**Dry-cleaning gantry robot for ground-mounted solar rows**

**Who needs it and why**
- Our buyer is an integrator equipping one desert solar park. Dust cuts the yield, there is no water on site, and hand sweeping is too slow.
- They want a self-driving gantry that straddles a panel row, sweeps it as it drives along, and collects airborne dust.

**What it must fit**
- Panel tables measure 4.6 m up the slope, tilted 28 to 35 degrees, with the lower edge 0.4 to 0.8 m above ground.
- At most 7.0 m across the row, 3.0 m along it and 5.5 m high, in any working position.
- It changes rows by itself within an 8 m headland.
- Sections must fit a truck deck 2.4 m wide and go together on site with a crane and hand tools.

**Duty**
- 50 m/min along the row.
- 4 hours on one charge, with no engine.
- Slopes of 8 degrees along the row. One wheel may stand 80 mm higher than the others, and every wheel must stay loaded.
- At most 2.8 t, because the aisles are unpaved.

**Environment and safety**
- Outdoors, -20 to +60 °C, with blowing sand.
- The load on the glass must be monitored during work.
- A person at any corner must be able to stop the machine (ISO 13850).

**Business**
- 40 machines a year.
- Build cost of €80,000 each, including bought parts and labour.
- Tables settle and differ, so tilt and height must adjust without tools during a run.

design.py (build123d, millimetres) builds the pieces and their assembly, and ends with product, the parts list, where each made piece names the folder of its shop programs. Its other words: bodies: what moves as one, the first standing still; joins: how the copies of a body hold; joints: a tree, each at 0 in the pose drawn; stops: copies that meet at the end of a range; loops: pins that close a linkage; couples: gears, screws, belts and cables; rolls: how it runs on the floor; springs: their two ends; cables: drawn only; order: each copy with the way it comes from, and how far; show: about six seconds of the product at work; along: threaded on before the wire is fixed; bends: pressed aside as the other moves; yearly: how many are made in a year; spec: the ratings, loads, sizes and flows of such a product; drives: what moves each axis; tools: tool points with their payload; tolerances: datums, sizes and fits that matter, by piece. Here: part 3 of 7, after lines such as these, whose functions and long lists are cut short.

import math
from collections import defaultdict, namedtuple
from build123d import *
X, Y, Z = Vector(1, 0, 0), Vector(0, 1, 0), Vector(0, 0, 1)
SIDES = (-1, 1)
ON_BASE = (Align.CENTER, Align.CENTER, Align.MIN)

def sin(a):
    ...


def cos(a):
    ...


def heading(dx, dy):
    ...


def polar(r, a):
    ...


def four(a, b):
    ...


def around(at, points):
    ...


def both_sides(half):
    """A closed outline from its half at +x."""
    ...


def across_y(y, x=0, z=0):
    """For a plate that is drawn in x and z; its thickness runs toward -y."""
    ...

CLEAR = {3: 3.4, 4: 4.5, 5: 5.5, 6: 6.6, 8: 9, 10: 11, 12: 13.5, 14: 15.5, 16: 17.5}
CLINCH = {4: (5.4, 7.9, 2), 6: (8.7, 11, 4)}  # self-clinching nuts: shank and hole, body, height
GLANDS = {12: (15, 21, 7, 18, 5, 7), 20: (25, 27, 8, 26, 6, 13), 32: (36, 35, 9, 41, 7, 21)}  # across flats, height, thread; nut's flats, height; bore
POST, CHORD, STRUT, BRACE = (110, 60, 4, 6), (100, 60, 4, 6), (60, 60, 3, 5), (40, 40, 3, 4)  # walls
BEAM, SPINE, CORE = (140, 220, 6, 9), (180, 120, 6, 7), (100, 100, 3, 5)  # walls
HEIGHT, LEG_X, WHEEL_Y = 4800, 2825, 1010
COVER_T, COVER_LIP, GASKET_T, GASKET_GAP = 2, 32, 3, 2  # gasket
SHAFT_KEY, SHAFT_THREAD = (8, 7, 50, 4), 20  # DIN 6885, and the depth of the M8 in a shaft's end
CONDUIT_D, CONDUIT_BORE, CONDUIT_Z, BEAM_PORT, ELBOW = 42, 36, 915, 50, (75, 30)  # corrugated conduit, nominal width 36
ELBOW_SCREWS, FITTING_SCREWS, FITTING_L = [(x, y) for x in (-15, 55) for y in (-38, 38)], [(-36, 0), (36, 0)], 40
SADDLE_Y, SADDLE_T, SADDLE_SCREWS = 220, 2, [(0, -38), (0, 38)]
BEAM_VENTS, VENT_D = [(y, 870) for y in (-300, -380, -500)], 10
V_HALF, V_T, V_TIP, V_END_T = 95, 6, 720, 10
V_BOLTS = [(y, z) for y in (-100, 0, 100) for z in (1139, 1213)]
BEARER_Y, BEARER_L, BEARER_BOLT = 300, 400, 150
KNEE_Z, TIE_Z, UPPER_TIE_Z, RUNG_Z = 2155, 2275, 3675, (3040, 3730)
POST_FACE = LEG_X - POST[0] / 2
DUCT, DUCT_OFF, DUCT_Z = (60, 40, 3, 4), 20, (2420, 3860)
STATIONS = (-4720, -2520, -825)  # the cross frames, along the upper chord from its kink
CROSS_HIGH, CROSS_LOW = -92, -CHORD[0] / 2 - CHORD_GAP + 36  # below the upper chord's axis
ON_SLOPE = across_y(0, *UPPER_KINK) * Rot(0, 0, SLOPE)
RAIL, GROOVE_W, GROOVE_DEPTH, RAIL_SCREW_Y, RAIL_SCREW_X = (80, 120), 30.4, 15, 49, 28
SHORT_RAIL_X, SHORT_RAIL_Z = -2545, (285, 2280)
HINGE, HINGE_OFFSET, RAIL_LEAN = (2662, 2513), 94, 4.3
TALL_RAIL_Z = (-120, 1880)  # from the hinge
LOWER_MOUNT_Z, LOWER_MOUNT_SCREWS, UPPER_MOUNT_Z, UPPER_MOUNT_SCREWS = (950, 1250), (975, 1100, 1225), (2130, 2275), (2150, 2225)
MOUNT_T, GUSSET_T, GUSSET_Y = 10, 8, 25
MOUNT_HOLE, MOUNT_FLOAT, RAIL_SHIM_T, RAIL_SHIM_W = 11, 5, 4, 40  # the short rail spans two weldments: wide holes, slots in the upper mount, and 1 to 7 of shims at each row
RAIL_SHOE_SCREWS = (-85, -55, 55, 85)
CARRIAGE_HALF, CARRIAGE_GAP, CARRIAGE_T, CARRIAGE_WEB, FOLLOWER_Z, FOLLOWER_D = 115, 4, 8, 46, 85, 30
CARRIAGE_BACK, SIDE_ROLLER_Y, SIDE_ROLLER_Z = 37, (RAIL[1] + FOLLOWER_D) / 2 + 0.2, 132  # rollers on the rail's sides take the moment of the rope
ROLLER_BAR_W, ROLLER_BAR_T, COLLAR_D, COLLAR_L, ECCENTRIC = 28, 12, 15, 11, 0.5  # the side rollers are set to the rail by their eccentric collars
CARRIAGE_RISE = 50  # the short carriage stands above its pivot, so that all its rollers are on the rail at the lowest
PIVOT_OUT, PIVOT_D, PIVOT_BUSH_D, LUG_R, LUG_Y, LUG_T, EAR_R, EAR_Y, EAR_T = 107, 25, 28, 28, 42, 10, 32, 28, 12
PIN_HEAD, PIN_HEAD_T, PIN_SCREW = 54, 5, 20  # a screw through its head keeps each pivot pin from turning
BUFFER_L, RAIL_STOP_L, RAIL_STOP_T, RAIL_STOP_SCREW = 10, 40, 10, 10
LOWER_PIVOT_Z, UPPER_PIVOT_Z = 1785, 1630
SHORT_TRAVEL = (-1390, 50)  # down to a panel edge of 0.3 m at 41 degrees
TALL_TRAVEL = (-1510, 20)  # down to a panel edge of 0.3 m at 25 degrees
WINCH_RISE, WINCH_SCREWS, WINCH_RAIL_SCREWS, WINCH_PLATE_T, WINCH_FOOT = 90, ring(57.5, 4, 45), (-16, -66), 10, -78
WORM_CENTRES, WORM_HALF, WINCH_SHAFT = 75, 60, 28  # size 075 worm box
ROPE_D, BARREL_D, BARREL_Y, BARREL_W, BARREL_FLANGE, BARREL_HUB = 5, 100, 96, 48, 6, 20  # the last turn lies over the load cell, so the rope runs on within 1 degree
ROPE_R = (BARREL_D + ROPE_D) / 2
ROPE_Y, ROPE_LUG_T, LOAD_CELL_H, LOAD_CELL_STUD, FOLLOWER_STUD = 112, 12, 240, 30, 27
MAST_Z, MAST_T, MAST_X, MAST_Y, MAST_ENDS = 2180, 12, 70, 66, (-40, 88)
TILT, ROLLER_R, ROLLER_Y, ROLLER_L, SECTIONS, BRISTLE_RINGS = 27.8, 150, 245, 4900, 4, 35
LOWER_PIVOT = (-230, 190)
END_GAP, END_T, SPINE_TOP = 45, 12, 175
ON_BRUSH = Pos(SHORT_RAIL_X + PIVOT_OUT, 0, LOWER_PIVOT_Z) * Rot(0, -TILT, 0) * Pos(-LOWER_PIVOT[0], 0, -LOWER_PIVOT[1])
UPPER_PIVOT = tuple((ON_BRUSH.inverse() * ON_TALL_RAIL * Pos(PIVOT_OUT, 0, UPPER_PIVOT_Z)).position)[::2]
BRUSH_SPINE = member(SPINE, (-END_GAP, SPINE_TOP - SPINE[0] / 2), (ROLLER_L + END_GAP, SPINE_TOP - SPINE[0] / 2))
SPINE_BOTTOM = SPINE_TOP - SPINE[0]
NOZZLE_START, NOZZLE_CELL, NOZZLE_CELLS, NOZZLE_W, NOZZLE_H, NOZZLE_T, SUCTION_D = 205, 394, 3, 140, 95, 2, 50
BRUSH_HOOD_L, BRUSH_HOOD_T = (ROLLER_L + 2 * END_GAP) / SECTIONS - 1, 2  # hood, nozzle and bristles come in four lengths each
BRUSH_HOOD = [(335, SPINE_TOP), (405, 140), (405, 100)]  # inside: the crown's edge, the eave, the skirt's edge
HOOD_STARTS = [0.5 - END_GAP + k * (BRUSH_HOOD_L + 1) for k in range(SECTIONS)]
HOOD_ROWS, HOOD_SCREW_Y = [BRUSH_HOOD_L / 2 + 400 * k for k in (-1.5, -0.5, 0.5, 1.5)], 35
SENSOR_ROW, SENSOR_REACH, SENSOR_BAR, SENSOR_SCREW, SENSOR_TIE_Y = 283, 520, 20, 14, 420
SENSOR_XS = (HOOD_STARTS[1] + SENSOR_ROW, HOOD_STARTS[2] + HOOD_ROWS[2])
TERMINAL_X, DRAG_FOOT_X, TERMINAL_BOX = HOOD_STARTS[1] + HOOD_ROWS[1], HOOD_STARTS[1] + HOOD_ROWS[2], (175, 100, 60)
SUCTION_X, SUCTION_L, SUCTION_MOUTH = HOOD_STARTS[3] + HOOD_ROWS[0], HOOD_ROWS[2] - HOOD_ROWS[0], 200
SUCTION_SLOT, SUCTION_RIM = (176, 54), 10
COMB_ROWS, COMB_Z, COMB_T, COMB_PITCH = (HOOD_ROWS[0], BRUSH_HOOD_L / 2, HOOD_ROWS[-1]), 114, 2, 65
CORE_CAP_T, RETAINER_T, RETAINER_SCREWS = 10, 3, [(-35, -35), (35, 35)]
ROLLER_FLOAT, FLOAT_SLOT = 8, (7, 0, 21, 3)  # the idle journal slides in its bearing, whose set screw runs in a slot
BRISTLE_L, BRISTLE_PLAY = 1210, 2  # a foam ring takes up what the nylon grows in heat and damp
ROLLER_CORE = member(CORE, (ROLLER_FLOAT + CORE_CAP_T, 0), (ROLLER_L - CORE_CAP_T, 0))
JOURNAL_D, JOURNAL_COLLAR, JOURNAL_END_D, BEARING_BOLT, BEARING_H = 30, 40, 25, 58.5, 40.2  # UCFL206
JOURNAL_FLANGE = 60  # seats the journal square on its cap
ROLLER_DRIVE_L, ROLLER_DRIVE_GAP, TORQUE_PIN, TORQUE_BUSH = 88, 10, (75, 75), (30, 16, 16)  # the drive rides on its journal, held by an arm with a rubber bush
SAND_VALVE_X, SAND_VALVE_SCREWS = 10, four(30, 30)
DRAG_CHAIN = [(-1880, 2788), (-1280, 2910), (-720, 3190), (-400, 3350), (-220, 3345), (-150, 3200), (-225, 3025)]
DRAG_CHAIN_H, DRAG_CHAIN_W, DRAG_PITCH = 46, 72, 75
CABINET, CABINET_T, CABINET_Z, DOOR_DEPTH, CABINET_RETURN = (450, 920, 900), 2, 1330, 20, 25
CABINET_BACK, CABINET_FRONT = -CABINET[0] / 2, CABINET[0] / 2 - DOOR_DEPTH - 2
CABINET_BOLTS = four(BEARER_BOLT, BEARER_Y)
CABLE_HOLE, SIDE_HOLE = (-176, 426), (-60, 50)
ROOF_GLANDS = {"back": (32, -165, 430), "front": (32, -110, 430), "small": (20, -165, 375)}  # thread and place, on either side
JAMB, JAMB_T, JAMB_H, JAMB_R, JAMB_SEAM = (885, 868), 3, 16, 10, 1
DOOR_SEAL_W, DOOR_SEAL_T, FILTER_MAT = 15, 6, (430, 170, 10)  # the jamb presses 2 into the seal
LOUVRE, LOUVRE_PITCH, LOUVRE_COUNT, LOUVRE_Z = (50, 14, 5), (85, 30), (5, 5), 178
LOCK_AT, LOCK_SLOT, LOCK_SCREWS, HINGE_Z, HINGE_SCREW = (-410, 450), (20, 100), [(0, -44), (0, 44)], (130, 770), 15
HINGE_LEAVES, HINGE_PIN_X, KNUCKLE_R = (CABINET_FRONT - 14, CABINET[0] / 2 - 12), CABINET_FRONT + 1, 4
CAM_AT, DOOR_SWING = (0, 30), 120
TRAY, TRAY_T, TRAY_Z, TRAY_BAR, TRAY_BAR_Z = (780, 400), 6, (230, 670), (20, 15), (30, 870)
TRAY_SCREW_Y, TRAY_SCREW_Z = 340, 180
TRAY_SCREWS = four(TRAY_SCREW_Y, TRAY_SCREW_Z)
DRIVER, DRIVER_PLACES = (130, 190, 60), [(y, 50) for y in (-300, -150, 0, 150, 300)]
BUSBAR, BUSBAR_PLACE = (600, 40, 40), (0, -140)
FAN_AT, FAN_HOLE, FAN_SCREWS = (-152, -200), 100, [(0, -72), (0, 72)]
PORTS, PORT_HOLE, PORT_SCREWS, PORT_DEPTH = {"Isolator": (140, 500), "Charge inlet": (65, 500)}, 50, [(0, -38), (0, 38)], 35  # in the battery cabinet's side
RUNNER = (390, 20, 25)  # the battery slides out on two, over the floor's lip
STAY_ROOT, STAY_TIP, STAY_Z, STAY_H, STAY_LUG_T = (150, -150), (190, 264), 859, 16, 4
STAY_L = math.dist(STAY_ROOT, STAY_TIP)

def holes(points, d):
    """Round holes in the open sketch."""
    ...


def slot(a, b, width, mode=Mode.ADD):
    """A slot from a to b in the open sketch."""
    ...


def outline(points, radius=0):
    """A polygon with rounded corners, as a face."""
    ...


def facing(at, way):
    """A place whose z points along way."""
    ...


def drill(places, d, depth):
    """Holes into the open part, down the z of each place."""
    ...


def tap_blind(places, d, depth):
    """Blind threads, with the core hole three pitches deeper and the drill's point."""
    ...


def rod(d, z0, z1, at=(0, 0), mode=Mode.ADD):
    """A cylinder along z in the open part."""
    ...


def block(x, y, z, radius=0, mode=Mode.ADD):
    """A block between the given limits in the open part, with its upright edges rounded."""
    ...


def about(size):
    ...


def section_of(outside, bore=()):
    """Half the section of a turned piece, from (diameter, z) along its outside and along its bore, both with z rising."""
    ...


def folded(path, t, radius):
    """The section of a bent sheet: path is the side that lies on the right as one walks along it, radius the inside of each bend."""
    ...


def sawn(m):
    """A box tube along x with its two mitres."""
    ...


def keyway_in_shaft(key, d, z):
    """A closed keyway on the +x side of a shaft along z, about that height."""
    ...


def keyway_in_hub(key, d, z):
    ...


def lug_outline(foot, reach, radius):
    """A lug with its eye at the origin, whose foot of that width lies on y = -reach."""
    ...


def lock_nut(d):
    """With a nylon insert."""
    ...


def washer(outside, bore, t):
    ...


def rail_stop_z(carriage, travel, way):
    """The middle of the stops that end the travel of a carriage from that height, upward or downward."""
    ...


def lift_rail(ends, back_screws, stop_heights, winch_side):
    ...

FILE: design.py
def make_short_rail():
    return lift_rail(SHORT_RAIL_Z, LOWER_MOUNT_SCREWS + UPPER_MOUNT_SCREWS, [rail_stop_z(LOWER_PIVOT_Z + CARRIAGE_RISE, SHORT_TRAVEL, way) for way in SIDES], 1)


def make_tall_rail():
    return lift_rail(TALL_RAIL_Z, RAIL_SHOE_SCREWS, [rail_stop_z(UPPER_PIVOT_Z, TALL_TRAVEL, way) for way in SIDES], -1)


def make_rail_stop():
    """Lies in a roller track, behind a buffer."""
    with BuildPart() as stop:
        with BuildSketch():
            RectangleRounded(GROOVE_W - 1.4, RAIL_STOP_L, 2)
            holes([(0, -RAIL_STOP_SCREW), (0, RAIL_STOP_SCREW)], CLEAR[6])
        extrude(amount=RAIL_STOP_T)
    return stop.part


def make_rail_buffer():
    with BuildPart() as buffer:
        block(about(25), about(BUFFER_L), (0, RAIL_STOP_T))
    return buffer.part


def rail_plate(ends, screws, hole, windows=(), slide=0):
    with BuildPart() as plate:
        with BuildSketch():
            with Locations((0, sum(ends) / 2)):
                RectangleRounded(RAIL[1], ends[1] - ends[0], 6)
            for y, z in both_sides([(RAIL_SCREW_Y, z) for z in screws]):
                if slide:
                    slot((y, z - slide), (y, z + slide), hole, Mode.SUBTRACT)
                else:
                    holes([(y, z)], hole)
            if windows:
                holes(windows, 32)
        extrude(amount=MOUNT_T)
    return plate.part


def make_lower_rail_mount():
    """With windows for a socket spanner on the V base's middle bolts."""
    return rail_plate(LOWER_MOUNT_Z, LOWER_MOUNT_SCREWS, MOUNT_HOLE, [p for p in V_BOLTS if p[0] == 0])


def make_upper_rail_mount():
    return rail_plate(UPPER_MOUNT_Z, UPPER_MOUNT_SCREWS, MOUNT_HOLE, slide=MOUNT_FLOAT)


def make_rail_shim():
    with BuildPart() as shim:
        with BuildSketch():
            RectangleRounded(RAIL[1], RAIL_SHIM_W, 3)
            holes(both_sides([(RAIL_SCREW_Y, 0)]), CLEAR[8])
        extrude(amount=RAIL_SHIM_T)
    return shim.part


def make_rail_shoe():
    return rail_plate(about(200), RAIL_SHOE_SCREWS, CLEAR[8])


MOUNT_X = SHORT_RAIL_X - RAIL[0] / 2 - RAIL_SHIM_T - MOUNT_T


def make_lower_rail_gusset():
    face = V_HALF - LEG_X
    with BuildPart() as gusset:
        with BuildSketch():
            add(outline([(face, 1115), (face + 35, 1115), (MOUNT_X - 25, LOWER_MOUNT_Z[0]), (MOUNT_X, LOWER_MOUNT_Z[0]), (MOUNT_X, LOWER_MOUNT_Z[1]), (face, LOWER_MOUNT_Z[1])]))
        extrude(amount=GUSSET_T)
    return gusset.part


def make_upper_rail_gusset():
    low, high = TIE_Z - POST[1] / 2 + 6, TIE_Z + POST[1] / 2 - 6
    with BuildPart() as gusset:
        with BuildSketch():
            add(outline([(-POST_FACE, low), (MOUNT_X - 65, low - 12), (MOUNT_X - 22, low - 12), (MOUNT_X - 22, UPPER_MOUNT_Z[0]), (MOUNT_X, UPPER_MOUNT_Z[0]), (MOUNT_X, UPPER_MOUNT_Z[1]), (MOUNT_X - 45, UPPER_MOUNT_Z[1]), (-POST_FACE, high)]))
        extrude(amount=GUSSET_T)
    return gusset.part


def make_hinge_base():
    with BuildPart() as base:
        block(about(RAIL[1]), about(140), (0, MOUNT_T), 6)
    return base.part


def pivot_lug(foot, reach, radius, bore, t, tapped=True):
    """Each pair is bored in line on its weldment with a portable boring bar; its program takes one lug at a time."""
    with BuildPart() as lug:
        with BuildSketch():
            add(lug_outline(foot, reach, radius))
            holes([(0, 0)], bore)
            if tapped:
                holes([(0, -PIN_SCREW)], 6)
        extrude(amount=t)
    return lug.part


def make_hinge_lug():
    return pivot_lug(70, POST_FACE - MOUNT_T - HINGE[0], LUG_R, PIVOT_D, LUG_T)


def make_carriage_lug():
    return pivot_lug(110, PIVOT_OUT - CARRIAGE_WEB - CARRIAGE_T, LUG_R, PIVOT_D, LUG_T)


def make_rail_ear():
    return pivot_lug(90, HINGE_OFFSET - RAIL[0] / 2 - MOUNT_T, EAR_R, PIVOT_BUSH_D, EAR_T, tapped=False)


def make_pivot_bush():
    with BuildPart() as bush:
        revolve(section_of([(PIVOT_BUSH_D - 1, -10), (PIVOT_BUSH_D + 0.06, -9), (PIVOT_BUSH_D + 0.06, 0), (35, 0), (35, 1.5)], [(PIVOT_D + 0.04, -10), (PIVOT_D + 0.04, 1.5)]), Axis.Z)
    return bush.part


PIN_GRIP = 2 * (LUG_Y + LUG_T) + 1.5
PIN_GROOVE = (23.9, PIN_GRIP, PIN_GRIP + 1.3)  # for a DIN 471 circlip of 25
PIVOT_PIN_OUTSIDE = [(PIN_HEAD - 1, -PIN_HEAD_T), (PIN_HEAD, 0.5 - PIN_HEAD_T), (PIN_HEAD, 0), (PIVOT_D - 0.04, 0), (PIVOT_D - 0.04, PIN_GRIP + 4), (PIVOT_D - 2, PIN_GRIP + 5)]


def make_pivot_pin():
    with BuildPart() as pin:
        revolve(section_of(PIVOT_PIN_OUTSIDE), Axis.Z)
        revolve(section_of([(30, PIN_GROOVE[1]), (30, PIN_GROOVE[2])], [(PIN_GROOVE[0], z) for z in PIN_GROOVE[1:]]), Axis.Z, mode=Mode.SUBTRACT)
        drill([Pos(PIN_SCREW, 0, 0)], CLEAR[6], PIN_HEAD_T)
    return pin.part


def make_circlip():
    inner = PIN_GROOVE[0] / 2
    with BuildPart() as clip:
        with BuildSketch():
            with Locations((0, 0.6)):
                Circle(inner + 2.4)
            with Locations((0, -inner - 1)):
                RectangleRounded(12.2, 6, 1)
            Circle(inner, mode=Mode.SUBTRACT)
            Rectangle(4.2, 2 * inner, align=(Align.CENTER, Align.MAX), mode=Mode.SUBTRACT)
            holes([(-4.1, -inner - 1.7), (4.1, -inner - 1.7)], 2)
        extrude(amount=1.2)
    return clip.part


CARRIAGE_OUT = RAIL[1] / 2 + CARRIAGE_GAP + CARRIAGE_T


def make_carriage():
    """A channel round three sides of the rail, in the cold-forming grade S355MC; its web's outside lies on z = 0. All its rollers' holes are drilled in one jig after welding."""
    axis = CARRIAGE_WEB + CARRIAGE_T
    with BuildPart() as carriage:
        with BuildSketch(Plane.XZ):
            add(folded([(-CARRIAGE_OUT, axis + CARRIAGE_BACK), (-CARRIAGE_OUT, 0), (CARRIAGE_OUT, 0), (CARRIAGE_OUT, axis + CARRIAGE_BACK)], CARRIAGE_T, 10))
        extrude(amount=CARRIAGE_HALF, both=True)
        drill([facing((s * CARRIAGE_OUT, y, axis), X * s) for s in (-1, 1) for y in about(2 * FOLLOWER_Z)], 12.1, CARRIAGE_T)
    return carriage.part


def make_side_roller_bar():
    """Welded on the back edge of a carriage's cheek, about the line of its two rollers."""
    with BuildPart() as bar:
        with BuildSketch():
            with Locations((CARRIAGE_OUT - CARRIAGE_T - SIDE_ROLLER_Y, 0)):
                RectangleRounded(ROLLER_BAR_W, 2 * SIDE_ROLLER_Z + FOLLOWER_D, 5, align=(Align.MIN, Align.CENTER))
            holes([(0, z) for z in about(2 * SIDE_ROLLER_Z)], COLLAR_D)
        extrude(amount=ROLLER_BAR_T)
    return bar.part


def make_track_roller():
    """A stud roller; the stud points to -z."""
    with BuildPart() as roller:
        revolve(section_of([(12, -FOLLOWER_STUD), (12, 0), (20, 0), (20, 3), (FOLLOWER_D - 1, 3), (FOLLOWER_D, 3.5), (FOLLOWER_D, 16.5), (FOLLOWER_D - 1, 17)]), Axis.Z)
    return roller.part


def make_side_roller():
    """The same with an eccentric collar, which a key in its head turns before the nut is tightened."""
    with BuildPart() as roller:
        add(make_track_roller())
        rod(COLLAR_D - 0.03, -COLLAR_L, 0, at=(0, ECCENTRIC))
        with BuildSketch(roller.faces().sort_by(Axis.Z)[-1]):
            RegularPolygon(3, 6, major_radius=False)
        extrude(amount=-5, mode=Mode.SUBTRACT)
    return roller.part


def make_roller_nut():
    return lock_nut(12)


def make_rope_lug():
    """Welded on the carriage's cheek, with a hole for the load cell of either lift."""
    with BuildPart() as lug:
        with BuildSketch():
            add(outline([(-32, CARRIAGE_OUT), (34, CARRIAGE_OUT), (ROPE_R + 18, ROPE_Y - 12), (ROPE_R + 18, ROPE_Y + 18), (-18, ROPE_Y + 18)], 3))
            holes([(0, ROPE_Y), (ROPE_R, ROPE_Y)], CLEAR[12])
        extrude(amount=ROPE_LUG_T)
    return lug.part


def make_load_cell():
    """Weighs the brush's end, and so tells how hard it presses; the rope's thimble is on top."""
    with BuildPart() as cell:
        rod(12, -LOAD_CELL_STUD, 0)
        rod(22, 0, 100)
        block(about(64), about(40), (100, 205), 5)
        for x, z in (((-32, 14), 122), ((-14, 32), 178)):
            block(x, about(40), (z, z + 5), mode=Mode.SUBTRACT)
        rod(16, 205, LOAD_CELL_H)
    return cell.part


def winch_plate(points, back):
    """Joins the worm box to the side of a rail; the origin is the middle of the rail's top."""
    with BuildPart() as plate:
        with BuildSketch():
            add(outline(points, 8))
            holes([(s * RAIL_SCREW_X, z) for s in (-1, 1) for z in WINCH_RAIL_SCREWS], CLEAR[8])
            with Locations((-back, WINCH_RISE)):
                Circle(27, mode=Mode.SUBTRACT)
                holes(WINCH_SCREWS, CLEAR[8])
        extrude(amount=WINCH_PLATE_T)
    return plate.part


def make_short_winch_plate():
    return winch_plate(both_sides([(40, WINCH_FOOT), (40, 0), (62, 30), (62, 152)]), 0)


def make_tall_winch_plate():
    top = MAST_Z - TALL_RAIL_Z[1]
    return winch_plate([(44, WINCH_FOOT), (44, top), (-34, top), (-34, top - 40), (-115, 152), (-115, 20), (-44, -30), (-44, WINCH_FOOT)], ROPE_R)


def make_mast_head():
    """Carries the two rollers that run between the arch guides; its two ends meet the buffers."""
    back, front = MAST_ENDS
    with BuildPart() as head:
        with BuildSketch():
            add(outline([(back, -MAST_Y - 13), (front, -MAST_Y - 13), (front, MAST_Y + 13), (MAST_X - 25, MAST_Y + 13), (back, 5)], 6))
            holes([(MAST_X, -MAST_Y), (MAST_X, MAST_Y)], 12.1)
        extrude(amount=MAST_T)
    return head.part


def make_worm_box():
    """Its output lies along z; the worm lies along x above it, with the motor toward -x."""
    with BuildPart() as box:
        block(about(144), (-86, 119), about(84), 22)
        rod(140, -WORM_HALF, WORM_HALF)
        for x in (-72, 52):
            for y in (-86, 99):
                block((x, x + 20), (y, y + 20), about(112), 3)  # feet
        for y in (-86, 109):
            block(about(144), (y, y + 10), about(104))
        with Locations(Pos(-14, WORM_CENTRES, 0) * Rot(0, 90, 0)):
            Cylinder(40, 196)
        drill([facing((84, WORM_CENTRES, 0), X)], 56, 6)  # the worm's end cap
        with BuildSketch(Plane.YZ.offset(72)):
            RegularPolygon(9.5, 6, major_radius=False)  # oil plug
        extrude(amount=6)
        drill([facing((0, 0, s * WORM_HALF), Z * s) for s in (-1, 1)], 95, 4)
        rod(45.1, -WORM_HALF, WORM_HALF, mode=Mode.SUBTRACT)
        drill([facing((x, y, s * WORM_HALF), Z * s) for x, y in WINCH_SCREWS for s in (-1, 1)], 8, 18)
    return box.part


def make_worm_box_output():
    with BuildPart() as output:
        rod(45, -WORM_HALF, WORM_HALF)
        rod(WINCH_SHAFT, -WORM_HALF, WORM_HALF, mode=Mode.SUBTRACT)
        keyway_in_hub(SHAFT_KEY, WINCH_SHAFT, about(2 * WORM_HALF))
    return output.part


def make_lift_servo():
    with BuildPart() as servo:
        block(about(90), about(90), (0, 10), 10)
        block(about(80), about(80), (10, 180), 14)
        block(about(76), about(76), (180, 222), 18)
        block(about(26), (38, 54), (110, 145), 3)  # plug
    return servo.part


BARREL_END = BARREL_Y + BARREL_W + 2 * BARREL_FLANGE + BARREL_HUB
WINCH_SHAFT_OUTSIDE = [(WINCH_SHAFT - 2, 1 - WORM_HALF), (WINCH_SHAFT - 0.03, 2 - WORM_HALF), (WINCH_SHAFT - 0.03, WORM_HALF), (40, WORM_HALF), (40, BARREL_Y), (WINCH_SHAFT - 0.03, BARREL_Y), (WINCH_SHAFT - 0.03, BARREL_END - 2), (WINCH_SHAFT - 2, BARREL_END - 1)]
WINCH_KEYS = (0, (BARREL_Y + BARREL_END) / 2)

def make_winch_shaft():
    with BuildPart() as shaft:
        revolve(section_of(WINCH_SHAFT_OUTSIDE), Axis.Z)
        tap_blind([facing((0, 0, 1 - WORM_HALF), -Z), facing((0, 0, BARREL_END - 1), Z)], 8, SHAFT_THREAD)
        for z in WINCH_KEYS:
            keyway_in_shaft(SHAFT_KEY, WINCH_SHAFT, z)
    return shaft.part


BARREL_GROOVE = (BARREL_D, BARREL_Y + BARREL_FLANGE, BARREL_Y + BARREL_FLANGE + BARREL_W)
BARREL_OUTSIDE = [(138, BARREL_Y), (140, BARREL_Y + 1), (140, BARREL_END - BARREL_HUB - 1), (138, BARREL_END - BARREL_HUB), (70, BARREL_END - BARREL_HUB), (70, BARREL_END - 1), (68, BARREL_END)]
BARREL_BORE = [(WINCH_SHAFT + 2, BARREL_Y), (WINCH_SHAFT, BARREL_Y + 1), (WINCH_SHAFT, BARREL_END - 1), (WINCH_SHAFT + 2, BARREL_END)]


def make_rope_drum():
    with BuildPart() as drum:
        revolve(section_of(BARREL_OUTSIDE, BARREL_BORE), Axis.Z)
        revolve(section_of([(150, z) for z in BARREL_GROOVE[1:]], [(BARREL_D, z) for z in BARREL_GROOVE[1:]]), Axis.Z, mode=Mode.SUBTRACT)
        keyway_in_hub(SHAFT_KEY, WINCH_SHAFT, (BARREL_Y, BARREL_END))
        drill([Pos(-ROPE_R - 3, 0, BARREL_END - BARREL_HUB)], ROPE_D + 0.5, BARREL_FLANGE)  # the rope's end, with its ferrule, is anchored here
    return drum.part


def make_wound_rope():
    """The turns that lie on the drum when the brush is up, drawn as one ring."""
    top = BARREL_GROOVE[2] - 0.1
    with BuildPart() as rope:
        rod(BARREL_D + 2 * ROPE_D, top - 8 * ROPE_D, top)
        rod(BARREL_D, top - 8 * ROPE_D, top, mode=Mode.SUBTRACT)
    return rope.part


# Brush unit

def nozzle_holes():
    return [NOZZLE_CELL * (k + 0.5) for k in range(NOZZLE_CELLS)]


NOZZLE_L = NOZZLE_CELL * NOZZLE_CELLS


def make_brush_spine():
    """The brush's backbone, and the duct from the nozzles to the filter. Fine dust flies on; sand settles in it and slides down to the valve."""
    with BuildPart() as spine:
        add(sawn(BRUSH_SPINE))
        drill([facing((x + END_GAP, SPINE[0] / 2, s * HOOD_SCREW_Y), Y) for x in (SENSOR_XS[0], *[start + row for start in HOOD_STARTS for row in HOOD_ROWS]) for s in (-1, 1)], 6, SPINE[2])
        drill([facing((NOZZLE_START + k * NOZZLE_L + x + END_GAP, -SPINE[0] / 2, 0), -Y) for k in range(SECTIONS) for x in nozzle_holes()], 25, SPINE[2])
        drill([facing((SUCTION_X + SUCTION_MOUTH + END_GAP + x, SPINE[0] / 2, 0), Y) for x in (-60, 0, 60)], SUCTION_D, SPINE[2])
        drill([facing((SAND_VALVE_X + END_GAP, -SPINE[0] / 2, 0), -Y)], SUCTION_D, SPINE[2])
        drill([facing((SAND_VALVE_X + END_GAP + x, -SPINE[0] / 2, y), -Y) for x, y in SAND_VALVE_SCREWS], 6, SPINE[2])
    return spine.part


def make_sand_valve_flange():
    """Taken off, it opens the spine for rodding and flushing."""
    with BuildPart() as flange:
        block(about(80), about(80), (0, 4), 8)
        rod(SUCTION_D + 4, 4, 20)
        rod(SUCTION_D, 0, 20, mode=Mode.SUBTRACT)
        drill([Pos(x, y, 4) for x, y in SAND_VALVE_SCREWS], CLEAR[6], 4)
    return flange.part


def make_sand_valve():
    """Suction holds its lips shut; when the blower stops, they let sand and rain out."""
    with BuildPart() as valve:
        for d, lips, mode in ((SUCTION_D + 10, (76, 6), Mode.ADD), (SUCTION_D + 4, (70, 0.5), Mode.SUBTRACT)):
            rod(d, 8, 22, mode=mode)
            with BuildSketch(Plane.XY.offset(22)):
                Circle(d / 2)
            with BuildSketch(Plane.XY.offset(75)):
                Ellipse(lips[0] / 2, lips[1] / 2)
            loft(mode=mode)
    return valve.part


def make_suction_nozzle():
    """An open channel along x, which draws off the dust that floats between the rollers; the sand is swept off by the bristles. The outside of its web lies on z = 0."""
    with BuildPart() as nozzle:
        with BuildSketch(Plane.YZ):
            add(folded([(-NOZZLE_W / 2, NOZZLE_H), (-NOZZLE_W / 2, 0), (NOZZLE_W / 2, 0), (NOZZLE_W / 2, NOZZLE_H)], NOZZLE_T, 2))
        extrude(amount=NOZZLE_L)
        drill([facing((x, 0, 0), -Z) for x in nozzle_holes()], 28, NOZZLE_T)
    return nozzle.part


def make_nozzle_rib():
    half = NOZZLE_W / 2 - NOZZLE_T
    with BuildPart() as rib:
        with BuildSketch():
            add(outline(both_sides([(half - 3, NOZZLE_T), (half, NOZZLE_T + 3), (half, NOZZLE_H)])))
        extrude(amount=NOZZLE_T)
    return rib.part


def hood_length(rows):
    """Along x; the inside of its crown lies on z = 0."""
    half = [(y, z - SPINE_TOP) for y, z in BRUSH_HOOD]
    with BuildPart() as hood:
        with BuildSketch(Plane.YZ):
            add(folded([*[(-y, z) for y, z in reversed(half)], *half], BRUSH_HOOD_T, 2))
        extrude(amount=BRUSH_HOOD_L)
        drill([Pos(x, s * HOOD_SCREW_Y, BRUSH_HOOD_T) for x in rows for s in (-1, 1)], CLEAR[6], BRUSH_HOOD_T)
        drill([facing((x, s * (half[2][0] + BRUSH_HOOD_T), COMB_Z - SPINE_TOP), Y * s) for x in COMB_ROWS for s in (-1, 1)], 4.1, BRUSH_HOOD_T)
    return hood.part


def make_brush_hood():
    return hood_length((*HOOD_ROWS, SENSOR_ROW))


def make_suction_hood():
    """The top length of the hood, with a window for the gasket under the dust filter."""
    with BuildPart() as hood:
        add(hood_length(HOOD_ROWS))
        with BuildSketch():
            with Locations((HOOD_ROWS[0] + SUCTION_MOUTH, 0)):
                SlotOverall(*[size + 2 * SUCTION_RIM + 2 for size in SUCTION_SLOT])
        extrude(amount=BRUSH_HOOD_T, mode=Mode.SUBTRACT)
    return hood.part


def make_suction_gasket():
    """Between spine and filter, which presses it from 3 to the hood's 2."""
    with BuildPart() as gasket:
        with BuildSketch():
            SlotOverall(*[size + 2 * SUCTION_RIM for size in SUCTION_SLOT])
            SlotOverall(*SUCTION_SLOT, mode=Mode.SUBTRACT)
        extrude(amount=GASKET_T)
    return gasket.part


def make_dust_comb():
    """Its slanted fingers stand just off the bristles, and keep the dust that they throw under the hood."""
    with BuildPart() as comb:
        with BuildSketch() as blank:
            add(outline([(0, -48), (BRUSH_HOOD_L, -48), (BRUSH_HOOD_L, 12), (0, 12)]))
            with Locations(*[(30 + k * COMB_PITCH, 0) for k in range(int(BRUSH_HOOD_L / COMB_PITCH) - 1)]):
                add(outline([(0, -15), (38, -15), (98, -49), (60, -49)]), mode=Mode.SUBTRACT)
            fillet(blank.vertices().group_by(Axis.Y)[0], 2)  # blunt tips
            holes([(x, 0) for x in COMB_ROWS], 4.1)
        extrude(amount=COMB_T)
    return comb.part


def make_comb_rivet():
    """As set, through hood and comb."""
    grip = BRUSH_HOOD_T + COMB_T
    with BuildPart() as rivet:
        revolve(section_of([(2, -grip - 2.4), (5.5, -grip - 1.5), (7, -grip), (4, -grip), (4, 0), (7, 0), (5.5, 1.5), (2, 2.4)]), Axis.Z)
    return rivet.part


def make_brush_end_plate():
    """The rollers come in from below, through its two slots. Tapped for the drives' torque arms, which the upper one holds."""
    half = [(140, SPINE_BOTTOM - 6), (ROLLER_Y - 70, -62), (ROLLER_Y + 70, -62), (412, 50), (412, 150), (340, SPINE_TOP + 12)]
    with BuildPart() as plate:
        with BuildSketch():
            add(outline(both_sides(half), 8))
            with Locations((-ROLLER_Y, 0), (ROLLER_Y, 0)):
                slot((0, -100), (0, 0), JOURNAL_D + 16, Mode.SUBTRACT)
                holes([(-BEARING_BOLT, 0), (BEARING_BOLT, 0)], CLEAR[14])
                holes([TORQUE_PIN], 8)
        extrude(amount=END_T)
    return plate.part


def brush_ear(reach, height):
    """From the end plate at x = 0 to the pivot's eye."""
    with BuildPart() as ear:
        with BuildSketch():
            with BuildLine():
                lines = [Vector(0, z) - Vector(reach, height) for z in (SPINE_BOTTOM + 10, SPINE_TOP)]
                touch = [Vector(reach, height) + Vector(*polar(EAR_R, heading(v.X, v.Y) + s * math.degrees(math.acos(EAR_R / v.length)))) for v, s in zip(lines, (1, -1))]
                Polyline(touch[1], (0, SPINE_TOP), (0, SPINE_BOTTOM + 10), touch[0])
                ThreePointArc(touch[0], (reach + EAR_R, height), touch[1])
            make_face()
            holes([(reach, height)], PIVOT_BUSH_D)
        extrude(amount=EAR_T)
    return ear.part


LOWER_EYE, UPPER_EYE = (-LOWER_PIVOT[0] - END_GAP - END_T, LOWER_PIVOT[1]), (UPPER_PIVOT[0] - ROLLER_L - END_GAP - END_T, UPPER_PIVOT[1])


def make_lower_brush_ear():
    return brush_ear(*LOWER_EYE)


def make_upper_brush_ear():
    return brush_ear(*UPPER_EYE)


def make_roller_core():
    return sawn(ROLLER_CORE)


def make_core_cap():
    with BuildPart() as cap:
        with BuildSketch():
            RectangleRounded(CORE[0] - 1, CORE[1] - 1, CORE[3])
            holes([(0, 0)], JOURNAL_COLLAR + 0.2)
            holes(RETAINER_SCREWS, 6)
        extrude(amount=CORE_CAP_T)
    return cap.part


def make_brush_retainer():
    """Keeps the bristle sections on their core."""
    with BuildPart() as retainer:
        with BuildSketch():
            Circle(80)
            holes([(0, 0)], JOURNAL_FLANGE + 4)
            holes(RETAINER_SCREWS, CLEAR[6])
        extrude(amount=RETAINER_T)
    return retainer.part


# The journals are drawn outward from the end of the bristles
JOURNAL_SHOULDER, JOURNAL_STEP = END_GAP - BEARING_H, END_GAP + END_T
DRIVE_SEAT = JOURNAL_STEP + ROLLER_DRIVE_GAP
JOURNAL_ROOT = [(JOURNAL_COLLAR - 2, -CORE_CAP_T - 10), (JOURNAL_COLLAR, -CORE_CAP_T - 9), (JOURNAL_COLLAR, 0), (JOURNAL_FLANGE, 0), (JOURNAL_FLANGE, JOURNAL_SHOULDER), (JOURNAL_D - 0.02, JOURNAL_SHOULDER)]
IDLE_JOURNAL_OUTSIDE = [*JOURNAL_ROOT, (JOURNAL_D - 0.02, END_GAP + 2 * ROLLER_FLOAT - 1), (JOURNAL_D - 2, END_GAP + 2 * ROLLER_FLOAT)]
FLOAT_SLOT_Z = JOURNAL_SHOULDER + ROLLER_FLOAT + 5
JOURNAL_END = DRIVE_SEAT + ROLLER_DRIVE_L - 1
DRIVEN_JOURNAL_OUTSIDE = [*JOURNAL_ROOT, (JOURNAL_D - 0.02, DRIVE_SEAT - 0.5), (JOURNAL_D - 1, DRIVE_SEAT), (JOURNAL_END_D - 0.02, DRIVE_SEAT), (JOURNAL_END_D - 0.02, JOURNAL_END - 1), (JOURNAL_END_D - 2, JOURNAL_END)]
JOURNAL_KEY_Z = DRIVE_SEAT + 36


def make_idle_journal():
    with BuildPart() as journal:
        revolve(section_of(IDLE_JOURNAL_OUTSIDE), Axis.Z)
        keyway_in_shaft(FLOAT_SLOT, JOURNAL_D, FLOAT_SLOT_Z)
    return journal.part


def make_driven_journal():
    with BuildPart() as journal:
        revolve(section_of(DRIVEN_JOURNAL_OUTSIDE), Axis.Z)
        tap_blind([Pos(0, 0, JOURNAL_END)], 8, SHAFT_THREAD)
        keyway_in_shaft(SHAFT_KEY, JOURNAL_END_D, JOURNAL_KEY_Z)
    return journal.part


def make_bristle_section():
    """Rings of nylon bristles on a hub with a square bore. Thin ribs in the bore take up the tolerance of the tube."""
    step = BRISTLE_L / BRISTLE_RINGS
    rings = [(2 * (ROLLER_R - dip), step * (k + part)) for k in range(BRISTLE_RINGS) for dip, part in ((6, 0), (0, 0.5))]
    with BuildPart() as section:
        revolve(section_of([*rings, (2 * (ROLLER_R - 6), BRISTLE_L)]), Axis.Z)
        with BuildSketch():
            RectangleRounded(CORE[0] + BRISTLE_PLAY, CORE[1] + BRISTLE_PLAY, CORE[3])
            with PolarLocations(CORE[0] / 2 + 0.1, 4), Locations((0, -35), (0, 35)):
                Rectangle(BRISTLE_PLAY, 2, align=(Align.MIN, Align.CENTER), mode=Mode.SUBTRACT)
        extrude(amount=BRISTLE_L, mode=Mode.SUBTRACT)
    return section.part


def make_expansion_ring():
    """As fitted, and drawn 0.5 into the retainer; free it is 70 thick."""
    length = ROLLER_L - ROLLER_FLOAT - SECTIONS * BRISTLE_L + 0.5
    with BuildPart() as cushion:
        rod(200, 0, length)
        block(about(CORE[0]), about(CORE[1]), (0, length), CORE[3], mode=Mode.SUBTRACT)
    return cushion.part


def make_roller_bearing_housing():
    with BuildPart() as housing:
        with BuildSketch():
            with BuildLine():
                a = math.degrees(math.acos((40 - 15.5) / BEARING_BOLT))
                for s in (-1, 1):
                    ThreePointArc(*[(s * (BEARING_BOLT + 15.5 * cos(t)), 15.5 * sin(t)) for t in (-a, 0, a)])
                    ThreePointArc(*[(40 * cos(t), s * 40 * sin(t)) for t in (a, 90, 180 - a)])
                    for u in (-1, 1):
                        Line((s * 40 * cos(a), u * 40 * sin(a)), (s * (BEARING_BOLT + 15.5 * cos(a)), u * 15.5 * sin(a)))
            make_face()
            holes([(-BEARING_BOLT, 0), (BEARING_BOLT, 0)], 16)
        extrude(amount=14)
        revolve(section_of([(76, 14), (72, 31)]), Axis.Z)
        revolve(section_of([(62, 0), (62, 8.5), (39.8, 8.5), (39.8, 14), (48.1, 14), (48.1, 22), (39.8, 22), (39.8, 27.5), (62, 27.5), (62, 31)]), Axis.Z, mode=Mode.SUBTRACT)
    return housing.part


BEARING_SET_SCREWS = [facing((*polar(20, a), BEARING_H - 5), (*polar(1, a), 0)) for a in (0, 120)]


def make_roller_bearing_ring():
    """The insert's inner ring with its balls, which are drawn as one ring."""
    with BuildPart() as inner:
        revolve(section_of([(39.7, 2.1), (39.7, 14.05), (48, 14.05), (48, 21.95), (39.7, 21.95), (39.7, BEARING_H)], [(JOURNAL_D, 2.1), (JOURNAL_D, BEARING_H)]), Axis.Z)
        drill(BEARING_SET_SCREWS, 6, 8)
    return inner.part


def make_roller_gearmotor():
    """A right-angle gearbox with a hollow output along z, its servo toward +y, and its torque arm."""
    with BuildPart() as drive:
        with BuildSketch():
            slot((0, 0), TORQUE_PIN, 30)
        extrude(amount=5)
        rod(TORQUE_BUSH[0] + 8, 0, TORQUE_BUSH[2], at=TORQUE_PIN)
        rod(TORQUE_BUSH[0], 0, TORQUE_BUSH[2], at=TORQUE_PIN, mode=Mode.SUBTRACT)
        block(about(80), (-48, 62), (0, ROLLER_DRIVE_L - 2), 10)
        with BuildSketch(Plane.XZ.offset(-62)):
            with Locations((0, ROLLER_DRIVE_L / 2 + 2)):
                RectangleRounded(80, 80, 14)
        extrude(amount=-160)
        rod(36.1, 0, ROLLER_DRIVE_L, mode=Mode.SUBTRACT)
    return drive.part


def make_roller_gearmotor_output():
    with BuildPart() as output:
        rod(36, 0, ROLLER_DRIVE_L)
        rod(JOURNAL_END_D, 0, ROLLER_DRIVE_L, mode=Mode.SUBTRACT)
        keyway_in_hub(SHAFT_KEY, JOURNAL_END_D, (0, ROLLER_DRIVE_L))
    return output.part


def make_torque_bush():
    return washer(*TORQUE_BUSH)


def make_torque_bush_sleeve():
    return washer(TORQUE_BUSH[1], CLEAR[8], ROLLER_DRIVE_GAP + TORQUE_BUSH[2] + 2)


def make_dust_filter():
    """Filter and bin on the suction unit's base; the origin lies between its first two screws."""
    with BuildPart() as unit:
        block((-15, SUCTION_L + 15), (-55, 55), (0, 4), 6)
        block((25, 370), (-55, 235), (4, 165), 25)
        block((28, 367), (-52, 232), (7, 162), 22, mode=Mode.SUBTRACT)
        block((300, 340), (-52, 232), (40, 162))  # cartridge
        block([SUCTION_MOUTH + x for x in about(SUCTION_SLOT[0])], about(SUCTION_SLOT[1]), (0, 7), 26, mode=Mode.SUBTRACT)
        drill([facing((370, 90, 85), X)], 80, 3)
        drill([Pos(x, s * HOOD_SCREW_Y, 4) for x in (0, SUCTION_L) for s in (-1, 1)], 7.5, 4)
        drill([Pos(SUCTION_L / 2, s * HOOD_SCREW_Y, 4) for s in (-1, 1)], 16, 4)
    return unit.part


def make_blower():
    with BuildPart() as blower:
        rod(270, 4, 110, at=(610, 90))
        rod(150, 110, 165, at=(610, 90))
        block((610, 770), (145, 225), (20, 100))  # outlet
        with Locations(Pos(370, 90, 85) * Rot(0, 90, 0)):
            Cylinder(45, 130, align=ON_BASE)
            Cylinder(40, 100, align=ON_BASE, mode=Mode.SUBTRACT)
    return blower.part


def make_sensor_arm():
    """A square bar along y; its top lies on z = 0."""
    with BuildPart() as arm:
        block(about(SENSOR_BAR), about(2 * SENSOR_REACH), (-SENSOR_BAR, 0))
        for y, d in ((HOOD_SCREW_Y, CLEAR[6]), (SENSOR_REACH - SENSOR_SCREW, 6)):
            drill([Pos(0, s * y, 0) for s in SIDES], d, SENSOR_BAR)
    return arm.part


def make_sensor_tie():
    """Round a sensor's arm and its lead, with its lock and its tail."""
    core = outline(both_sides([(SENSOR_BAR / 2, -SENSOR_BAR), (SENSOR_BAR / 2, 0), (2, 5.2)])).outer_wire()
    with BuildPart() as tie:
        with BuildSketch():
            add(Face(core.offset_2d(1.5), [core]))
            with Locations((SENSOR_BAR / 2, -SENSOR_BAR / 2)):
                Rectangle(8, 12, align=(Align.MIN, Align.CENTER))
                Rectangle(1.5, 110, align=(Align.MIN, Align.MAX))
        extrude(amount=4, both=True)
    return tie.part


def make_range_sensor():
    """It sits on the end of its arm, which lies toward -x, and looks down past it."""
    with BuildPart() as sensor:
        block((-12, 34), about(22), (0, 4), 4)
        rod(30, -22, 62, at=(32, 0))
        rod(CLEAR[6], 0, 4, mode=Mode.SUBTRACT)
    return sensor.part


def make_terminal_box():
    length, width, height = TERMINAL_BOX
    with BuildPart() as box:
        block((-13, length), about(width), (0, 4), 6)
        block((15, length), about(width), (0, height), 6)
        drill([Pos(0, s * HOOD_SCREW_Y, 4) for s in SIDES], CLEAR[6], 4)
    return box.part


CHAIN_TOP = ON_SLOPE * Pos(STATIONS[0] + 45, CROSS_HIGH - STRUT[0] / 2 - 6) * Rot(90, 0, 0)
CHAIN_FOOT = ON_BRUSH * Pos(DRAG_FOOT_X, 0, SPINE_TOP + BRUSH_HOOD_T)
CHAIN_EYE = Pos(40, 0, 5 + DRAG_CHAIN_H / 2)  # the first pin, on its bracket


def drag_chain_pins():
    """In x and z as the chain hangs, from the truss to the brush."""
    flat = across_y(0).inverse()
    top, foot = [(flat * end * CHAIN_EYE).position for end in (CHAIN_TOP, CHAIN_FOOT)]
    curve = Edge.make_spline([top, *[Vector(p) for p in DRAG_CHAIN], foot])
    count = int(curve.length / DRAG_PITCH)
    pins = [top, *[curve @ (k / count) for k in range(1, count)], foot]
    for _ in range(20):  # drawn from each end in turn, until every link has its pitch
        for end in (top, foot):
            pins[0] = end
            for k in range(count):
                pins[k + 1] = pins[k] + (pins[k + 1] - pins[k]).normalized() * DRAG_PITCH
            pins.reverse()
    return pins


def make_drag_chain_link():
    """From its eyes at the origin to its pins on +x."""
    r, half = DRAG_CHAIN_H / 2, DRAG_CHAIN_W / 2
    with BuildPart() as link:
        for s in SIDES:
            for x, (inner, outer) in ((0, (half - 4, half)), (DRAG_PITCH, (half - 8.3, half - 4.3))):
                z = sorted((s * inner, s * outer))
                rod(2 * r, *z, at=(x, 0))
                block(sorted((x, DRAG_PITCH / 2)), about(2 * r), z)
            z = sorted((s * (half - 8.3), s * half))
            block((r + 1, DRAG_PITCH - r - 1), about(2 * r), z)
            rod(12, *z, at=(DRAG_PITCH, 0))
            block((r + 1, DRAG_PITCH - r - 1), sorted((s * r, s * (r - 4))), about(2 * half))
        rod(12.2, -half, half, mode=Mode.SUBTRACT)
    return link.part


def make_drag_chain_bracket():
    eye, half = CHAIN_EYE.position, DRAG_CHAIN_W / 2 + 0.3
    with BuildPart() as bracket:
        block((-13, eye.X + 12), about(2 * HOOD_SCREW_Y + 24), (0, 4), 4)
        for y in (-half, half + 3):
            with BuildSketch(Plane(across_y(y, eye.X, eye.Z))):
                add(lug_outline(24, eye.Z - 4, 11))
            extrude(amount=3)
        drill([Pos(0, s * HOOD_SCREW_Y, 4) for s in SIDES], CLEAR[6], 4)
    return bracket.part


# Cabinets

def make_cabinet_shell():
    """Back, sides and returns in one piece; the outside of the back lies on z = 0, y is up."""
    half, deep = CABINET[1] / 2, CABINET_FRONT - CABINET_BACK
    with BuildPart() as shell:
        with BuildSketch(Plane.XZ.offset(-CABINET_T)):
            add(folded([(CABINET_RETURN - half, deep), (-half, deep), (-half, 0), (half, 0), (half, deep), (half - CABINET_RETURN, deep)], CABINET_T, 2))
        extrude(amount=2 * CABINET_T - CABINET[2])
        drill([facing((half, z + s * HINGE_SCREW, HINGE_LEAVES[0] - CABINET_BACK), X) for z in HINGE_Z for s in (-1, 1)], CLINCH[4][0], CABINET_T)
        drill([facing((s * half, SIDE_HOLE[1], SIDE_HOLE[0] - CABINET_BACK), X * s) for s in SIDES], 12.2, CABINET_T)
    return shell.part


def make_battery_cabinet_shell():
    """The same, with holes for the isolator and the charge inlet."""
    side = lambda x, z: facing((-CABINET[1] / 2, z, x - CABINET_BACK), -X)
    with BuildPart() as shell:
        add(make_cabinet_shell())
        drill([side(x, z) for x, z in PORTS.values()], PORT_HOLE, CABINET_T)
        drill([side(x + a, z + b) for x, z in PORTS.values() for a, b in PORT_SCREWS], CLINCH[4][0], CABINET_T)
    return shell.part


def panel_flange():
    """The sealed flange of a fitting in the cabinet's side, and its body behind the wall, in the open part."""
    block(about(62), about(92), (0, 4), 8)
    rod(PORT_HOLE - 1, -PORT_DEPTH, 0)
    drill([Pos(x, y, 4) for x, y in PORT_SCREWS], CLEAR[4], 4)


def make_isolator():
    """Its handle, which takes a padlock, is drawn as one with it."""
    with BuildPart() as isolator:
        panel_flange()
        rod(54, 4, 18)
        block(about(14), about(52), (18, 38), 4)
        drill([facing((7, 16, 29), X)], 8, 14)
    return isolator.part


def make_charge_inlet():
    """With its cap on."""
    with BuildPart() as inlet:
        panel_flange()
        revolve(section_of([(50, 4), (50, 16), (56, 16), (56, 30), (50, 33)]), Axis.Z)
    return inlet.part


def make_roof_fan():
    """Draws air in through the door's louvres and mat, and blows it out under the eaves of its cowl. Its wheel is left out."""
    with BuildPart() as fan:
        block(about(120), about(160), (0, 4), 10)
        rod(FAN_HOLE - 2, -24, 32)
        rod(120, 12, 35)
        revolve(section_of([(115, 12), (115, 32)], [(FAN_HOLE - 2, 12), (FAN_HOLE - 2, 32)]), Axis.Z, mode=Mode.SUBTRACT)
        rod(FAN_HOLE - 8, -24, 32, mode=Mode.SUBTRACT)
        for x, y in ((50, FAN_HOLE), (FAN_HOLE, 50)):
            block(about(x), about(y), (18, 32), mode=Mode.SUBTRACT)
        rod(36, -24, 32)  # motor
        drill([Pos(x, y, 4) for x, y in FAN_SCREWS], CLEAR[4], 4)
    return fan.part


def make_battery_runner():
    length, width, height = RUNNER
    with BuildPart() as runner:
        block(about(length), about(width), (0, height))
        drill([Pos(x, 0, height) for x in about(2 * BEARER_BOLT)], CLEAR[8], height)
    return runner.part


def make_stay_lug():
    """Welded inside the door, about the stay's pivot."""
    with BuildPart() as lug:
        with BuildSketch():
            add(lug_outline(70, CABINET[0] / 2 - CABINET_T - STAY_TIP[0], 12))
            holes([(0, 0)], CLEAR[8])
        extrude(amount=STAY_LUG_T)
    return lug.part


STAY_POST_D, STAY_POST_L = 30, CABINET[2] - CABINET_T - STAY_Z - STAY_H


def make_stay_post():
    """Welded under the roof, so that the stay passes below its lip."""
    return washer(STAY_POST_D, CLEAR[8], STAY_POST_L)


def make_stay_swivel():
    with BuildPart() as swivel:
        revolve(section_of([(18, 0), (18, 2), (13, 2), (13, STAY_H - 2), (18, STAY_H - 2), (18, STAY_H)], [(8, 0), (8, STAY_H)]), Axis.Z)
    return swivel.part


def stay_arm(width, z, hollow=False):
    """Along x from its eye."""
    with BuildPart() as arm:
        rod(22, 2.1, STAY_H - 2.1)
        block((0, STAY_L - 25), about(width), z)
        if hollow:
            block((15, STAY_L), about(width - 3.8), (z[0] + 1.9, z[1] - 1.9), mode=Mode.SUBTRACT)
        rod(13.1, 0, STAY_H, mode=Mode.SUBTRACT)
    return arm.part


def make_stay_tube():
    """The catch in it, which drops in when the door is right open, is not drawn."""
    return stay_arm(18, (3, STAY_H - 3), hollow=True)


def make_stay_rod():
    return stay_arm(14, (5, STAY_H - 5))


def cabinet_end(patterns):
    """Floor or roof, with a lip behind the door; its outside lies on z = 0."""
    lip = CABINET[1] / 2 - CABINET_RETURN - 1
    with BuildPart() as end:
        with BuildSketch():
            add(outline([(CABINET_BACK, -CABINET[1] / 2), (CABINET_FRONT, -CABINET[1] / 2), (CABINET_FRONT, CABINET[1] / 2), (CABINET_BACK, CABINET[1] / 2)], 4))
            with Locations((CABINET_FRONT, 0)):
                Rectangle(12, 2 * lip + 4, mode=Mode.SUBTRACT)  # relief for the lip's bend, which the seam weld fills
            for points, d in patterns:
                holes(points, d)
        extrude(amount=CABINET_T)
        with BuildSketch(Plane.XZ):
            add(folded([(CABINET_FRONT - 10, 0), (CABINET_FRONT, 0), (CABINET_FRONT, 20)], CABINET_T, 2))
        extrude(amount=lip, both=True)
    return end.part


def make_cabinet_floor():
    return cabinet_end([(CABINET_BOLTS, CLEAR[8]), ([CABLE_HOLE], CONDUIT_D + 1), (around(CABLE_HOLE, FITTING_SCREWS), CLINCH[6][0])])


def make_cabinet_roof():
    """It is fitted upside down."""
    turned = lambda points: [(x, -y) for x, y in points]
    glands = [([(x, -y), (x, y)], d + 0.3) for d, x, y in ROOF_GLANDS.values()]
    return cabinet_end([(turned([FAN_AT]), FAN_HOLE), (turned(around(FAN_AT, FAN_SCREWS)), CLINCH[4][0]), (turned([STAY_ROOT]), CLEAR[8]), *glands])


def make_cabinet_door():
    """The inside of its face lies on z = 0, y is up."""
    wide, high, t = CABINET[1] / 2, CABINET[2] / 2, CABINET_T
    length, width, rise = LOUVRE
    foot, crest = [Vector(x, y, 0) for x, y in four(length / 2, width / 2)], [Vector(s * (length / 2 - rise), -width / 2, rise) for s in (-1, 1)]
    sides = [foot, [foot[0], foot[1], crest[1], crest[0]], [foot[1], foot[2], crest[1]], [foot[2], foot[3], crest[0], crest[1]], [foot[3], foot[0], crest[0]]]
    hood = Solid(Shell([Face(Wire.make_polygon(points)) for points in sides])).fix()
    with BuildPart() as door:
        for plane, span, reach in ((Plane.XZ, wide, high), (Plane.YZ, high, wide)):
            with BuildSketch(plane):
                add(folded([(t - span, t - DOOR_DEPTH), (t - span, 0), (span - t, 0), (span - t, t - DOOR_DEPTH)], t, 2))
            extrude(amount=reach - 3 * t, both=True)
        for z, mode in ((t, Mode.ADD), (0, Mode.SUBTRACT)):
            with Locations((0, LOUVRE_Z - high, z)), GridLocations(*LOUVRE_PITCH, *LOUVRE_COUNT):
                add(hood, mode=mode)
        with BuildSketch():
            with Locations((LOCK_AT[0], LOCK_AT[1] - high)):
                Rectangle(*LOCK_SLOT)
        extrude(amount=t, mode=Mode.SUBTRACT)
        drill([facing((wide, z - high + s * HINGE_SCREW, HINGE_LEAVES[1] - CABINET[0] / 2 + t), X) for z in HINGE_Z for s in (-1, 1)], CLINCH[4][0], t)
    return door.part


def door_ring(width):
    """A band of that width along the jamb, in the open sketch."""
    for grow, mode in ((width, Mode.ADD), (-width, Mode.SUBTRACT)):
        RectangleRounded(JAMB[0] + grow, JAMB[1] + grow, JAMB_R + grow / 2, mode=mode)


def make_door_jamb():
    """Flat bar, bent to a hoop and welded on edge round the opening."""
    with BuildPart() as jamb:
        with BuildSketch():
            door_ring(JAMB_T)
            with Locations((0, -JAMB[1] / 2)):
                Rectangle(JAMB_SEAM, 2 * JAMB_T, mode=Mode.SUBTRACT)
        extrude(amount=JAMB_H)
    return jamb.part


def make_door_seal():
    with BuildPart() as seal:
        with BuildSketch():
            door_ring(DOOR_SEAL_W)
        extrude(amount=DOOR_SEAL_T)
    return seal.part


def make_filter_mat():
    with BuildPart() as mat:
        block(about(FILTER_MAT[0]), about(FILTER_MAT[1]), (0, FILTER_MAT[2]))
    return mat.part


def hinge_leaf(screws, knuckles, pin):
    """On the cabinet's side; the pin's axis lies along y above the door's gap, at x = 0."""
    with BuildPart() as leaf:
        block(sorted((screws + math.copysign(8, screws), math.copysign(4.5, screws))), about(50), (0, 3))
        for y in knuckles:
            block(sorted((0, math.copysign(5, screws))), y, (0, 3))
            with Locations(Pos(0, sum(y) / 2, KNUCKLE_R) * Rot(90, 0, 0)):
                Cylinder(KNUCKLE_R, y[1] - y[0])
        if not pin:
            with Locations(Pos(0, 0, KNUCKLE_R) * Rot(0, DOOR_SWING, 0) * Pos(-6, 0, 3 - KNUCKLE_R)):
                Box(12, 19, 4, align=ON_BASE)  # lands on the other leaf when the door is open
        with Locations(Pos(0, 0, KNUCKLE_R) * Rot(90, 0, 0)):
            Cylinder(2 if pin else 2.05, 50, mode=Mode.ADD if pin else Mode.SUBTRACT)
        drill([Pos(screws, s * HINGE_SCREW, 3) for s in (-1, 1)], CLEAR[4], 3)
    return leaf.part


def make_hinge_frame_leaf():
    return hinge_leaf(HINGE_LEAVES[0] - HINGE_PIN_X, [(-25, -10), (10, 25)], True)


def make_hinge_door_leaf():
    return hinge_leaf(HINGE_LEAVES[1] - HINGE_PIN_X, [(-9.8, 9.8)], False)


def make_door_handle():
    """A swing handle; the door's outside lies on z = 0. Its lever, which turns the cam, is drawn shut in its dish."""
    with BuildPart() as handle:
        block(about(30), about(120), (0, 5), 6)
        block(about(16), (-40, 50), (5, 9), 4)
        rod(14, 5, 8, at=(0, -50))
        block(about(LOCK_SLOT[0] - 0.4), about(LOCK_SLOT[1] - 0.4), (-CABINET_T, 0), 2)
        drill([facing((x, y, -CABINET_T), -Z) for x, y in LOCK_SCREWS], 4, 6)
    return handle.part


def make_door_latch():
    """The handle's clamp behind the door, which carries the cam."""
    with BuildPart() as latch:
        block(about(28), about(110), (-14, -CABINET_T), 4)
        rod(18.1, -14, -6, at=CAM_AT, mode=Mode.SUBTRACT)
        drill([facing((x, y, -14), -Z) for x, y in LOCK_SCREWS], CLEAR[4], 14)
    return latch.part


def make_door_cam():
    """Its tongue reaches 10 behind the shell's return; the ramps on its edges draw the door onto its seal."""
    behind = CABINET_FRONT - CABINET_T - CABINET[0] / 2
    with BuildPart() as cam:
        rod(18, behind - 5, -6)
        with BuildSketch(Plane.YZ):
            add(outline(both_sides([(9, behind - 5), (9, behind - 3), (2, behind)])))
        extrude(amount=-35)
    return cam.part


def make_blanking_plug():
    with BuildPart() as plug:
        revolve(section_of([(32, -GLANDS[32][2]), (32, 0), (38, 0), (38, 4), (34, 5)]), Axis.Z)
    return plug.part


def make_duct_bush():
    """Guards the cables at each mouth of the duct. Its ribs are drawn as pressed flat."""
    depth, width, wall, radius = DUCT
    with BuildPart() as bush:
        block(about(depth - 2 * wall + 0.08), about(width - 2 * wall + 0.08), (-12, 0), radius - wall)
        block(about(depth), about(width), (0, 4), radius)
        block(about(depth - 10), about(width - 10), (-12, 4), 2, mode=Mode.SUBTRACT)
    return bush.part


def make_conduit_fitting():
    """Its flange lies on z = 0. It closes round the laid cables in two halves, which are drawn as one."""
    with BuildPart() as fitting:
        block(about(90), about(52), (0, 4), 12)
        rod(CONDUIT_D + 8, 4, FITTING_L)
        rod(CONDUIT_D, -2 * CABINET_T, 0)  # lines the hole in the floor
        rod(CONDUIT_BORE, -2 * CABINET_T, FITTING_L, mode=Mode.SUBTRACT)
        drill([Pos(x, y, 4) for x, y in FITTING_SCREWS], CLEAR[6], 4)
    return fitting.part


def make_conduit_elbow():
    """A hood over the beam's port, whose conduit leaves toward +x."""
    reach, axis = ELBOW
    half = BEAM_PORT / 2 + 1
    with BuildPart() as elbow:
        block((-half - 3, reach), about(94), (0, 4), 8)
        block((-half - 3, reach), about(2 * half + 6), (0, axis + half), 6)
        fillet(elbow.edges().group_by(Axis.Z)[-1], 5)
        block((-half, reach - 12), about(2 * half), (0, axis + half - 3), 4, mode=Mode.SUBTRACT)
        drill([facing((reach, 0, axis), X)], CONDUIT_BORE, 14)
        drill([Pos(x, y, 4) for x, y in ELBOW_SCREWS], CLEAR[6], 4)
    return elbow.part


def make_conduit_saddle():
    """Its feet lie on z = 0, and the conduit runs along x."""
    axis, radius = ELBOW[1], CONDUIT_D / 2
    with BuildPart() as saddle:
        with BuildSketch(Plane.YZ):
            Rectangle(94, SADDLE_T, align=(Align.CENTER, Align.MIN))
            for r, mode in ((radius + SADDLE_T, Mode.ADD), (radius, Mode.SUBTRACT)):
                with Locations((0, axis)):
                    Circle(r, mode=mode)
                    Rectangle(2 * r, axis, align=(Align.CENTER, Align.MAX), mode=mode)
        extrude(amount=10, both=True)
        drill([Pos(x, y, SADDLE_T) for x, y in SADDLE_SCREWS], CLEAR[6], SADDLE_T)
    return saddle.part


def make_vent_plug():
    """Lets damp out of the beam. Its ribs are drawn as pressed flat, and its membrane as one with it."""
    with BuildPart() as plug:
        revolve(section_of([(VENT_D - 1, -9), (VENT_D + 0.08, -8), (VENT_D + 0.08, 0), (16, 0), (16, 2), (14, 3)]), Axis.Z)
        rod(6, -9, 2, mode=Mode.SUBTRACT)
    return plug.part


def make_tray_bar():
    """Welded upright on the cabinet's back, and tapped for both trays."""
    with BuildPart() as bar:
        block(about(TRAY_BAR[0]), TRAY_BAR_Z, (0, TRAY_BAR[1]))
        drill([Pos(0, z + dz, TRAY_BAR[1]) for z in TRAY_Z for dz in about(2 * TRAY_SCREW_Z)], 6, TRAY_BAR[1])
    return bar.part


def ear_holes(size):
    """Where an electrical case of that width, height and depth is screwed down."""
    return [(0, s * (size[1] / 2 + 10)) for s in (-1, 1)]


def tray(cases, small_holes=()):
    with BuildPart() as plate:
        with BuildSketch():
            RectangleRounded(*TRAY, 8)
            holes(TRAY_SCREWS, CLEAR[6])
            for at, size, *_ in cases:
                with Locations(at):
                    holes(ear_holes(size), 5)
            if small_holes:
                holes(small_holes, 3)
        extrude(amount=TRAY_T)
    return plate.part

def make_drive_tray():
    return tray([(BUSBAR_PLACE, BUSBAR), *[(at, DRIVER) for at in DRIVER_PLACES]])
